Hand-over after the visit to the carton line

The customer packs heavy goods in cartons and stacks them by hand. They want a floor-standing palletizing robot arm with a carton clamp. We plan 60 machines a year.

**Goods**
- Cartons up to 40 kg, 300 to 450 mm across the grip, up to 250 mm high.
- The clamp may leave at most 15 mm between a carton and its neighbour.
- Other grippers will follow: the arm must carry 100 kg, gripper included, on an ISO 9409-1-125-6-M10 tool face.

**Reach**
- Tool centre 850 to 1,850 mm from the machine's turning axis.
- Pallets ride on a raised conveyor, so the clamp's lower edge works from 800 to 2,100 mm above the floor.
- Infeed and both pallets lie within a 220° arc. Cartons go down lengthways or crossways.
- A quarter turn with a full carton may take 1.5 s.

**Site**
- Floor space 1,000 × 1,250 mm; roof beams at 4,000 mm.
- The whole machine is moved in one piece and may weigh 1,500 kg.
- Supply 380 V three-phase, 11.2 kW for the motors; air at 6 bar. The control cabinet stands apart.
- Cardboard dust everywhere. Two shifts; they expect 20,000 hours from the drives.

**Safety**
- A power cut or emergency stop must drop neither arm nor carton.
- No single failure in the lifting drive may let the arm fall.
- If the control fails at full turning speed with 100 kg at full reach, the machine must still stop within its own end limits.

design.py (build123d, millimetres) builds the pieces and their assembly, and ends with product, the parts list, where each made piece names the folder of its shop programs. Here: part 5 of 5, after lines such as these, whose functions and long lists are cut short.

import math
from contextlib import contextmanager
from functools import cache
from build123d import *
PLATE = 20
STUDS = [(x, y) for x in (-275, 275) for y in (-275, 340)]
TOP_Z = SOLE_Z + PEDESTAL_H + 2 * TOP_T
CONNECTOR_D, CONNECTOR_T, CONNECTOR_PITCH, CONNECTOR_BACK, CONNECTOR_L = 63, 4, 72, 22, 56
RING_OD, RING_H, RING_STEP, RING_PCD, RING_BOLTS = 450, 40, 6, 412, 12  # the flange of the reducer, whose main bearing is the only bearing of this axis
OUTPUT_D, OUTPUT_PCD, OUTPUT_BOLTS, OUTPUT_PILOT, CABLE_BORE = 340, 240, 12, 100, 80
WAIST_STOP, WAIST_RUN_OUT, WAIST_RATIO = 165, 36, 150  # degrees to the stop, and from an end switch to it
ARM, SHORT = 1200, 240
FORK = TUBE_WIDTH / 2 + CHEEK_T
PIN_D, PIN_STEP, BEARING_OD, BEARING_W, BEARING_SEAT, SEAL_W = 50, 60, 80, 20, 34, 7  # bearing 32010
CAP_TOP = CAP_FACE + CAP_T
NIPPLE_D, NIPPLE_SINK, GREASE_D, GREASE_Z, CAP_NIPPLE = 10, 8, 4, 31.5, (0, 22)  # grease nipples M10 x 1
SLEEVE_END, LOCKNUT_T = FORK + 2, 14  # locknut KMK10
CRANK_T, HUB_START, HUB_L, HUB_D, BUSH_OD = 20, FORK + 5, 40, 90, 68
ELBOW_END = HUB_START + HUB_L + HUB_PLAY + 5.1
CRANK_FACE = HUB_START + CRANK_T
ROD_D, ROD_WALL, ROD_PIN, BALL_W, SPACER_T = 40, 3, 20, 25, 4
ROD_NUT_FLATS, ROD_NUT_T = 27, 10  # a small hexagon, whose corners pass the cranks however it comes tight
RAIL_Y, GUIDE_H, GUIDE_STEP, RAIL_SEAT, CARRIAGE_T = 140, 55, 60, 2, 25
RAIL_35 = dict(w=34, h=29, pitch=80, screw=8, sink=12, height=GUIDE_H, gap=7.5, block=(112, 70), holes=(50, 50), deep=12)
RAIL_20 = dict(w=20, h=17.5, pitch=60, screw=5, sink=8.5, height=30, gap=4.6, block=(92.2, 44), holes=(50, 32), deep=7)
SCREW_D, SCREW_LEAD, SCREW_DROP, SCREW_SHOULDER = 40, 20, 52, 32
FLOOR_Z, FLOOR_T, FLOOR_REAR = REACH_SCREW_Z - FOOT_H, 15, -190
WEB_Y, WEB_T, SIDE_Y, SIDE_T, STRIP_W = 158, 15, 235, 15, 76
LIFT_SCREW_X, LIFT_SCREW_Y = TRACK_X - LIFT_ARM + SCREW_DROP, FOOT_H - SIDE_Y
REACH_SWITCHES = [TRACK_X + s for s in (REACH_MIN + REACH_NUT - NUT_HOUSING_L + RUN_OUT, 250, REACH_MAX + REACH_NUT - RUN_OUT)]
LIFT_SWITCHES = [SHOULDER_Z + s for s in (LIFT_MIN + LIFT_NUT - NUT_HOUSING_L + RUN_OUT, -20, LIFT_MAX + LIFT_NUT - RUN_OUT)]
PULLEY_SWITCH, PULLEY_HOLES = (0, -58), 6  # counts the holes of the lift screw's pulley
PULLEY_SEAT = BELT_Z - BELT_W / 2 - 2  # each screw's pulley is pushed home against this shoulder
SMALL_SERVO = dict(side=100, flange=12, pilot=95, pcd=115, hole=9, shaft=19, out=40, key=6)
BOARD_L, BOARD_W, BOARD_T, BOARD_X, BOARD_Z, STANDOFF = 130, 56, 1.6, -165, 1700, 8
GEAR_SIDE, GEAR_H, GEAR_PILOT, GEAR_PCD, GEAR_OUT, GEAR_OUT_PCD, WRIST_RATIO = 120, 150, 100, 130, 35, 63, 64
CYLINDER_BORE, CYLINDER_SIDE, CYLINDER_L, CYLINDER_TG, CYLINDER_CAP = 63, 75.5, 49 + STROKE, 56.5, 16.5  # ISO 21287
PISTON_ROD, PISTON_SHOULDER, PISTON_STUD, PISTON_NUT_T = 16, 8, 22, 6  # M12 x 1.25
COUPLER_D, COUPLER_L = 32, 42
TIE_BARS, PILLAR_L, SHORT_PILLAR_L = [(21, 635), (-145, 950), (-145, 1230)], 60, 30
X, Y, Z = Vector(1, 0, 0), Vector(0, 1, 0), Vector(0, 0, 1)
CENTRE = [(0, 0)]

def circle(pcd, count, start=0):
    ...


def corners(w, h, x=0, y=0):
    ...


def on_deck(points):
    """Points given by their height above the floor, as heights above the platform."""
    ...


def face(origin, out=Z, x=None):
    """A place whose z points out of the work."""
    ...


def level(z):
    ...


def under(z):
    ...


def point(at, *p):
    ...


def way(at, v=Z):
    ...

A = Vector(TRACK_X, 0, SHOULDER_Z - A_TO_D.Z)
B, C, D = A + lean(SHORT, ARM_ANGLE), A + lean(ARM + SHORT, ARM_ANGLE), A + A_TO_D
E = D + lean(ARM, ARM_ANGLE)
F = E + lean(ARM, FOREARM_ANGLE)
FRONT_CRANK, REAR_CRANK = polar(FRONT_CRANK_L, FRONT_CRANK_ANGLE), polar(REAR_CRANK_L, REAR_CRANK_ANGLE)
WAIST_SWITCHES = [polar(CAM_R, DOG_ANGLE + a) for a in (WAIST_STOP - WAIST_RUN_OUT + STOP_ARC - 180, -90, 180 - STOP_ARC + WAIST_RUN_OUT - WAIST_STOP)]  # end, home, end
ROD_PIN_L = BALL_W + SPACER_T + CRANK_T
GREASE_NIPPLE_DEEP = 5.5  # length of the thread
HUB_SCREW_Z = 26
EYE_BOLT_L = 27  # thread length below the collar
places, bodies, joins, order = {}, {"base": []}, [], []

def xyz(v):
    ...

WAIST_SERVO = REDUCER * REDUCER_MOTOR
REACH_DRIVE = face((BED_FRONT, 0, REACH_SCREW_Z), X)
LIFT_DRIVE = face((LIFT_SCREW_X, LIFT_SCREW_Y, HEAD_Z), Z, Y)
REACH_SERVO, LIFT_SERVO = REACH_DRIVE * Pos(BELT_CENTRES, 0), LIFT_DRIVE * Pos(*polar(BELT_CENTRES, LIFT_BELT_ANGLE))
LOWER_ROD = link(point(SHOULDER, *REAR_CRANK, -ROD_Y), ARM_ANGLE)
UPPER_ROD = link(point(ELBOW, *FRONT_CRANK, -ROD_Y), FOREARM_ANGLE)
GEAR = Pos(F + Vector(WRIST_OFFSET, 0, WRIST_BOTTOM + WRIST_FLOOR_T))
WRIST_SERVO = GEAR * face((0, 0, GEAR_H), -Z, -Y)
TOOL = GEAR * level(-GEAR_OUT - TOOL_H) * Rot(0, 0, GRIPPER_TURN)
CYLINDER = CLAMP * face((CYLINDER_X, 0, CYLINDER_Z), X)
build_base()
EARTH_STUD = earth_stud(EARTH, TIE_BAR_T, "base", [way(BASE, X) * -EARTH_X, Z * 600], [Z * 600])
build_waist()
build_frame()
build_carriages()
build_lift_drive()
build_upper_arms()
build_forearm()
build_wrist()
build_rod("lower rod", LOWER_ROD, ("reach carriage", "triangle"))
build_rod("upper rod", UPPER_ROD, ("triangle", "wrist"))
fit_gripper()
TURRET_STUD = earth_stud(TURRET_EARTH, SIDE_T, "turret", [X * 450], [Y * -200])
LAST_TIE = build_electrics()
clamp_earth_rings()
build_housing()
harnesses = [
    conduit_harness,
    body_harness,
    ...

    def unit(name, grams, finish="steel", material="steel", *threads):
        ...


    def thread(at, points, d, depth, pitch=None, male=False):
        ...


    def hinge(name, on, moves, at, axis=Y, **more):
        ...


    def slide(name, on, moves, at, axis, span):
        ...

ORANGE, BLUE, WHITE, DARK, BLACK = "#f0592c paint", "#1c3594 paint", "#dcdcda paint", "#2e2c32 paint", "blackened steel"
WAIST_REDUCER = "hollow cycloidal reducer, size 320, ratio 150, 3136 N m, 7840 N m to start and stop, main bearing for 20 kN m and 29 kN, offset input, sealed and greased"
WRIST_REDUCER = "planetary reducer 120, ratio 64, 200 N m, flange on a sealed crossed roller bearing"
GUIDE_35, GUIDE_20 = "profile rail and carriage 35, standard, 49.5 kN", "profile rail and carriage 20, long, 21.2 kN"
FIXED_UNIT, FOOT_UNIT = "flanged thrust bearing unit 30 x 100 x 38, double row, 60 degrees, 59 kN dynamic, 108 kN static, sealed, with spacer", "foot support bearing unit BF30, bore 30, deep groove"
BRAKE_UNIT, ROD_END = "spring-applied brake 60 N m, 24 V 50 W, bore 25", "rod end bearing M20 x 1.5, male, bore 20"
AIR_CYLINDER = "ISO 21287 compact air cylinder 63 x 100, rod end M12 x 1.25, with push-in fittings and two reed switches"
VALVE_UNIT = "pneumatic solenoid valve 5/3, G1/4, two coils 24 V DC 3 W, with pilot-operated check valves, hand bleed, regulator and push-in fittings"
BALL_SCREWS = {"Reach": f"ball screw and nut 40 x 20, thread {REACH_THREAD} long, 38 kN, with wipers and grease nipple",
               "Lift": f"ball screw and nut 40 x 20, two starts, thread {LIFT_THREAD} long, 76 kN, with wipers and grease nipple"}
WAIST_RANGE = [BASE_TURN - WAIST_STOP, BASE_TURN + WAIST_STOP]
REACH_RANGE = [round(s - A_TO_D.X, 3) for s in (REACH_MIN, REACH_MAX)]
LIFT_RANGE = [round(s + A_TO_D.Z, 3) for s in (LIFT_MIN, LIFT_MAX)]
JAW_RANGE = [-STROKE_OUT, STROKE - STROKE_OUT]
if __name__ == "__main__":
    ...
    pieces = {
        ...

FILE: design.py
        "Waist reducer output": unit(WAIST_REDUCER, 48000, BLACK, "steel", thread(level(RING_H + RING_STEP), circle(OUTPUT_PCD, OUTPUT_BOLTS), 16, 32)),
        "Waist reducer input": unit(WAIST_REDUCER, 3000),
        "Wrist reducer case": unit(WRIST_REDUCER, 5000, "black paint", "steel", thread(under(0), circle(GEAR_PCD, 4, 45), 8, 18),
                                   thread(level(GEAR_H), circle(SMALL_SERVO["pcd"], 4, 45), 8, 18)),
        "Wrist reducer output": unit(WRIST_REDUCER, 3000, "steel", "steel", thread(under(-GEAR_OUT), circle(GEAR_OUT_PCD, 6), 8, 16)),
        "Wrist reducer input": unit(WRIST_REDUCER, 500),
        "Reach rail": unit(GUIDE_35, 3150),
        "Lift rail": unit(GUIDE_35, 3410),
        "Guide block": unit(GUIDE_35, 1450, "steel", "steel", thread(level(GUIDE_H), corners(*RAIL_35["holes"]), 8, RAIL_35["deep"])),
        "Jaw rail": unit(GUIDE_20, 460),
        "Jaw block": unit(GUIDE_20, 390, BLACK, "steel", thread(level(RAIL_20["height"]), corners(*RAIL_20["holes"]), 5, RAIL_20["deep"])),
        **{f"{axis} ball screw": unit(BALL_SCREWS[axis], grams, "bright steel", "bearing steel", thread(level(PULLEY_SEAT), CENTRE, 30, 13, 1.5, True)) for axis, grams in (("Reach", 4100), ("Lift", 5800))},
        **{f"{axis} ball nut": unit(BALL_SCREWS[axis], grams) for axis, grams in (("Reach", 1450), ("Lift", 1850))},
        "Fixed unit housing": unit(FIXED_UNIT, 1250, BLACK),
        "Fixed unit rings": unit(FIXED_UNIT, 600),
        "Foot unit housing": unit(FOOT_UNIT, 1800, BLACK),
        "Foot unit ring": unit(FOOT_UNIT, 200),
        "Screw locknut": unit("slotted locknut KMK6, M30 x 1.5, self-locking", 60, "steel", "steel", thread(level(9), CENTRE, 30, 9, 1.5)),
        "Pivot locknut": unit("slotted locknut KMK10, M50 x 1.5, self-locking", 190, "steel", "steel", thread(level(LOCKNUT_T), CENTRE, PIN_D, LOCKNUT_T, 1.5)),
        "Key": unit("parallel key DIN 6885 A 8 x 7 x 28", 12),
        "Hard dowel": unit("dowel pin ISO 8734 12 m6 x 32, hardened", 28, "steel", "bearing steel 100Cr6"),
        "Eye bolt": unit("eye bolt DIN580 M16, 700 kg, steel C15E, zinc-plated", 273, "zinc steel", "forged steel C15E", thread(level(0), CENTRE, 16, EYE_BOLT_L, male=True)),
        "Screw pulley": unit("timing pulley HTD 8M, 56 teeth, 30 mm belt, bore 25, keyway, six holes in its web", 3900, BLACK, "steel", thread(face((24.5, 0, HUB_SCREW_Z), X), CENTRE, 8, 9)),
        "Motor pulley": unit("timing pulley HTD 8M, 28 teeth, 30 mm belt, bore 35, keyway", 950, "steel", "steel", thread(face((29.5, 0, -HUB_SCREW_Z), X), CENTRE, 8, 9)),
        "Belt": unit("timing belt HTD 896-8M-30, 112 teeth, high-torque grade", 128, "black rubber", "rubber"),
        "Foot shim": unit("laminated peelable shim 140 x 32 x 3, peeled to about 2", 66),
        "Nut shim": unit("laminated peelable shim 94 x 74 x 3, six holes, peeled to about 2", 102),
        "Cup shim": unit("laminated peelable shim 86 x 86 x 2, bore 68.5, four holes, peeled to about 1", 26),
        "Pin shim": unit("laminated peelable shim 61 x 90 x 2, four holes", 50),

        "Grease nipple": unit("grease nipple M10x1, DIN 71412 A, straight", 6.1, "zinc steel", "zinc steel", thread(level(0), CENTRE, NIPPLE_D, GREASE_NIPPLE_DEEP, 1, True)),
        "Cable bush": unit("flanged cable bush for a 76 hole", 20, "black rubber", "rubber NBR"),
        "Brake body": unit(BRAKE_UNIT, 6600, "zinc steel"),
        "Brake disc": unit(BRAKE_UNIT, 400, BLACK),
        **{f"Pivot bearing {ring_}": unit("taper roller bearing 32010, 50 x 80 x 20", grams, "steel", "bearing steel") for ring_, grams in (("cup", 130), ("cone", 240))},
        **{f"Shoulder bearing {ring_}": unit("taper roller bearing 32008 X", grams, "steel", "bearing steel") for ring_, grams in (("cup", 100), ("cone", 175))},
        "Pivot seal": unit("radial shaft seal 60 x 80 x 7", 22, "black rubber", "rubber NBR"),
        "Shoulder seal": unit("radial shaft seal 48 x 68 x 7", 18, "black rubber", "rubber NBR"),
        "Elbow bush": unit("self-lubricating flanged bronze bush 60 x 68 x 45", 370, "bronze", "bronze"),
        "Rod end": unit(ROD_END, 246, "zinc steel", "steel", thread(face((78, 0, 0), X), CENTRE, ROD_PIN, 47, 1.5, True)),
        "Rod end ball": unit(ROD_END, 94, "chrome"),
        "Rod nut": unit("thin nut M20 x 1.5, small hexagon series, 27 across flats", 27, "zinc steel", "steel", thread(level(ROD_NUT_T), CENTRE, ROD_PIN, ROD_NUT_T, 1.5)),
        "Buffer": unit("polyurethane stop buffer 40 x 30, 90 Shore A, stud M8", 75, "black plastic", "TPU", thread(level(0), CENTRE, 8, 10, male=True)),
        "Cylinder body": unit(AIR_CYLINDER, 1100, "anodised aluminium", "aluminium", thread(level(0), corners(CYLINDER_TG, CYLINDER_TG), 8, 16)),
        "Cylinder rod": unit(AIR_CYLINDER, 400, "chrome", "steel", thread(level(PISTON_SHOULDER + PISTON_STUD), CENTRE, 12, PISTON_STUD, 1.25, True)),
        "Floating joint": unit("floating joint M12 x 1.25 for a piston rod, takes up 0.75 of offset and 5 degrees, 4.4 kN", 180, "zinc steel", "steel",
                               thread(under(0), CENTRE, 12, PISTON_STUD - 3, 1.25), thread(level(COUPLER_L + PISTON_STUD), CENTRE, 12, PISTON_STUD, 1.25, True)),
        "Valve": unit(VALVE_UNIT, 520, "aluminium", "aluminium"),
        "Regulator knob": unit(VALVE_UNIT, 40, "#a03040 plastic", "ABS"),
        "Proximity switch": unit("inductive proximity switch M12 x 1, flush, 2 mm, PNP normally closed, 24 V, with lead", 30, "nickel", "brass", thread(level(45), CENTRE, 12, 45, 1, True)),
        "Lamp": unit("LED signal lamp 22 mm, 24 V 0.5 W, red", 20, "#ff2a3c plastic", "PC", thread(level(0), CENTRE, 22, 22, 1.5, True)),
        "Shell washer": unit("heavy plain washer 6.4 x 17 x 3", 5, WHITE),
        "Earth nut": unit("serrated lock nut M6", 3, "zinc steel", "steel", thread(level(5.2), CENTRE, 6, 5.2)),
        "Lamp nut": unit("panel nut M22 x 1.5", 3, "black plastic", "PA6", thread(level(6), CENTRE, 22, 6, 1.5)),
        "Base socket": unit("heavy-duty round flange socket, screened modular insert: 24 power and 60 signal contacts, 2 earths, 1 air way, 500 V", 420, "black anodised aluminium", "aluminium",
                            thread(level(CONNECTOR_T + 18), CENTRE, CONNECTOR_D, 18, 1.5, True)),
        "Base plug": unit("heavy-duty round plug with coupling nut and conduit back shell, 500 V", 520, "black anodised aluminium", "aluminium", thread(level(CONNECTOR_T + 18), CENTRE, CONNECTOR_D, 15, 1.5)),
        "Arm socket": unit("heavy-duty socket in a surface housing, modular insert: 24 contacts and 1 air way, 500 V 10 A", 280, "grey paint", "aluminium"),
        "Tool socket": unit("moulded splitter, M12 8-pole socket to three leads with M8 plugs, 24 V", 45, "black plastic", "PA6"),
        **{name: unit(f"hexagon standoff M{m} x {length}, male and female", grams, "zinc steel", "steel", thread(level(0), CENTRE, m, stud, male=True), thread(level(length), CENTRE, m, stud))
           for name, m, length, stud, grams in (("Board standoff", 3, STANDOFF, 6, 2), ("Tie pillar", 8, PILLAR_L, 12, 80), ("Short tie pillar", 8, SHORT_PILLAR_L, 12, 35))},
        **{name: {"bought": "ISO4762 " + name.split()[1]} for name in places if name.startswith("Screw M")},  # class 12.9, set with thread-locking compound
        **{name: {"bought": standard} for name, standard in (
            ("Shell screw", "ISO7380 M6x16"), ("Cam screw", "ISO10642 M4x12"), ("Set screw", "ISO4026 M8x8"), ("Stud", "ROD M20x90"), ("Dowel", "ISO2338 10x24"), ("Small dowel", "ISO2338 8x20"),
            ("Washer M20", "ISO7089 M20"), ("Washer M12", "ISO7089 M12"),
            ("Nut M20", "ISO4032 M20"), ("Nut M12", "ISO4032 M12"), ("Piston nut", "ISO4035 M12x1.25"), ("Switch nut", "ISO4035 M12x1"))},
    }
    pieces["Shell screw"]["finish"] = WHITE
    pieces["Rod pin"]["threads"] = thread(level(-BALL_W - 4), CENTRE, ROD_PIN, ROD_PIN_L - BALL_W - 4, 1.5, True)
    for name, points, t in (("Triangle", [FRONT_CRANK, REAR_CRANK], CRANK_T), ("Rod anchor", [REAR_CRANK], CRANK_T), ("Wrist lug", [FRONT_CRANK], CRANK_FACE - FORK)):
        pieces[name]["threads"] = thread(level(t), points, ROD_PIN, t, 1.5)
    for name, end in (("Pivot pin", SLEEVE_END), ("Shoulder pin", SLEEVE_END), ("Elbow pin", ELBOW_END)):
        pieces[name]["threads"] = thread(level(3 - end), CENTRE, PIN_D, LOCKNUT_T + 3, 1.5, True)
    pieces["Rod plug"]["threads"] = thread(under(0), CENTRE, ROD_PIN, 36, 1.5)
    pieces["Plinth top"]["threads"] = thread(level(PLATE), STUDS, 20, PLATE)
    pieces["Platform"]["threads"] = thread(level(PLATE), WAIST_SWITCHES, 12, PLATE, 1)
    pieces["Bed floor"]["threads"] = thread(level(FLOOR_T), [(x, 0) for x in REACH_SWITCHES], 12, FLOOR_T, 1)
    pieces["Drive side"]["threads"] = thread(level(SIDE_T), on_deck([(LIFT_SCREW_X, z) for z in LIFT_SWITCHES]), 12, SIDE_T, 1)
    pieces["Lift motor plate"]["threads"] = thread(level(PLATE), [PULLEY_SWITCH], 12, PLATE, 1)
    pieces["Pull block"]["threads"] = thread(under(0), CENTRE, 12, PISTON_STUD, 1.25)
    for name, at, depth in (*[(pin_, level(CAP_TOP - NIPPLE_SINK), 15) for pin_ in ("Pivot pin", "Elbow pin")],
                            *[(cap, Pos(*CAP_NIPPLE) * under(0), CRANK_T - 2) for cap in ("Shoulder cap", "Rod anchor")]):
        pieces[name].setdefault("threads", []).extend(thread(at, CENTRE, NIPPLE_D, depth, 1))

    product = {
        "name": "Four-axis pantograph palletizing robot",
        "yearly": 60,
        "pieces": pieces,
        "bodies": bodies,
        "joins": joins,
        # These are first screwed up bare: the tower square on a surface plate, the shoulder blocks and the wrist's sides on a mandrel through both bores.
        # Their dowel holes are then drilled and reamed through both pieces, which are numbered as a set and parted for coating.
        "tolerances": {"together": [["Top plate", "Waist stop"], ["Back plate", "Drive side"], ["Back plate", "Open side"], ["Drive side", "Lift motor plate"],
                                    ["Reach carriage", "Shoulder block"], ["Wrist floor", "Wrist near side"], ["Wrist floor", "Wrist far side"], ["Wrist far side", "Wrist lug"]]},
        # Each slide's range is its whole stroke. The controller keeps the tool 760 from the waist axis, clear of the housing, and each slide 10 off its buffers.
        "joints": [
            hinge("waist", "base", "turret", Z * TOP_Z, Z, range=WAIST_RANGE),
            slide("reach", "turret", "reach carriage", D, X, REACH_RANGE),
            slide("lift", "turret", "lift carriage", A, Z, LIFT_RANGE),
            hinge("shoulder", "reach carriage", "front arm", D),
            hinge("elbow", "front arm", "forearm", E),
            hinge("rear shoulder", "lift carriage", "rear arm", A),
            hinge("short link", "front arm", "short link", D),
            hinge("triangle", "front arm", "triangle", E + Y * (HUB_START + HUB_L / 2)),
            hinge("lower rod", "reach carriage", "lower rod", LOWER_ROD.position),
            hinge("upper rod", "triangle", "upper rod", UPPER_ROD.position),
            hinge("wrist level", "forearm", "wrist", F),
            hinge("wrist", "wrist", "gripper", GEAR.position, Z, range=[-120, 240]),
            slide("jaw", "gripper", "jaw", CYLINDER.position, way(CYLINDER), JAW_RANGE),
            hinge("waist rotor", "base", "waist rotor", WAIST_SERVO.position, Z),
            hinge("reach screw", "turret", "reach screw", REACH_DRIVE.position, X),
            hinge("reach rotor", "turret", "reach rotor", REACH_SERVO.position, X),
            hinge("lift screw", "turret", "lift screw", LIFT_DRIVE.position, Z),
            hinge("lift rotor", "turret", "lift rotor", LIFT_SERVO.position, Z),
            hinge("wrist rotor", "wrist", "wrist rotor", WRIST_SERVO.position, Z),
        ],
        "loops": [{"between": pair, "at": xyz(at), "axis": xyz(Y)} for pair, at in (
            (["rear arm", "forearm"], C), (["short link", "rear arm"], B), (["lower rod", "triangle"], point(LOWER_ROD, ARM, 0)), (["upper rod", "wrist"], point(UPPER_ROD, ARM, 0)))],
        "couples": [
            {"follows": "waist rotor", "drive": "waist", "ratio": WAIST_RATIO, "between": ["Waist reducer input-1", "Waist reducer output-1"], "unit": True},
            {"follows": "wrist rotor", "drive": "wrist", "ratio": WRIST_RATIO, "between": ["Wrist reducer input-1", "Wrist reducer output-1"], "unit": True},
            {"follows": "reach screw", "drive": "reach", "ratio": -360 / SCREW_LEAD, "between": ["Reach ball screw-1", "Reach ball nut-1"], "unit": True},
            {"follows": "lift screw", "drive": "lift", "ratio": -360 / SCREW_LEAD, "between": ["Lift ball screw-1", "Lift ball nut-1"], "unit": True},
            {"follows": "reach rotor", "drive": "reach screw", "between": ["Motor pulley-1", "Screw pulley-1"], "belt": "Belt-1"},
            {"follows": "lift rotor", "drive": "lift screw", "between": ["Motor pulley-2", "Screw pulley-2"], "belt": "Belt-2"},
        ],
        "bends": [[f"Slot lip-{k}", arm] for k in (1, 2) for arm in ("Front tube-1", f"Front cheek-{3 - k}")],
        "stops": [
            {"joint": "waist", "at": WAIST_RANGE[0], "between": ["Waist dog-1", "Crush cap-1"]},
            {"joint": "waist", "at": WAIST_RANGE[1], "between": ["Waist dog-1", "Crush cap-2"]},
            {"joint": "reach", "at": REACH_RANGE[0], "between": ["Reach carriage-1", "Buffer-2"]},
            {"joint": "reach", "at": REACH_RANGE[1], "between": ["Reach carriage-1", "Buffer-3"]},
            {"joint": "lift", "at": LIFT_RANGE[0], "between": ["Lift carriage-1", "Buffer-1"]},
            {"joint": "lift", "at": LIFT_RANGE[1], "between": ["Lift carriage-1", "Buffer-4"]},
            *[{"joint": "jaw", "at": end, "between": ["Cylinder rod-1", "Cylinder body-1"]} for end in JAW_RANGE],
        ],
        # The waist is limited by its servo: 18.6 and 45 N m x 150 x 0.75. The slides run at 250 mm/s at their servos' rated 1500 rpm; their peaks are the drives' current limits.
        # At a mean 8.4 kN and 13,700 turns an hour, the lift's thrust bearing lasts 25,000 h and its nut longer.
        # At 5 bar and a friction of 0.42 the jaws hold 1180 N, three times a carton of 40 kg; heavier goods take another gripper.
        "drives": [
            {"joint": "waist", "by": ["Servo case-1", "Servo rotor-1"], "rated": 2050, "peak": 5000, "speed": 120, "brake": True},
            {"joint": "reach", "by": ["Servo case-2", "Servo rotor-2"], "rated": 9500, "peak": 14000, "speed": 250, "brake": True},
            {"joint": "lift", "by": ["Lift servo case-1", "Lift servo rotor-1"], "rated": 14500, "peak": 20000, "speed": 250, "brake": True},
            {"joint": "wrist", "by": ["Wrist servo case-1", "Wrist servo rotor-1"], "rated": 190, "peak": 380, "speed": 280, "brake": True},
            {"joint": "jaw", "by": ["Cylinder body-1", "Cylinder rod-1"], "rated": 1400, "peak": 1680, "speed": 200},
        ],
        "tools": [{"on": "Tool flange-1", "at": xyz(TOOL.position), "payload_kg": 100}],
        "harnesses": harnesses,
        "order": order,
        "stands": False,
        "mounted": ["Plinth flange-1"],
        "show": [
            {"light": True, "seconds": 0.2},
            {"move": {"jaw": JAW_RANGE[1]}, "seconds": 0.45},
            {"move": {"lift": -85, "reach": -20}, "seconds": 0.6},
            {"move": {"waist": -75, "wrist": 90, "reach": 60}, "seconds": 1.1},
            {"move": {"lift": 115, "reach": -45}, "seconds": 1.3},
            {"move": {"jaw": 0}, "seconds": 0.45},
            {"move": {"lift": -85, "reach": -40}, "seconds": 1.3},
            {"move": {"waist": 0, "wrist": 0, "reach": 0}, "seconds": 1.1},
            {"move": {"lift": 0}, "seconds": 0.6},
        ],
        "spec": {"grams": 1031000, "volts": 380, "watts": 11200, "mates": [["Tool flange-1", "PCD 125"]]},
    }
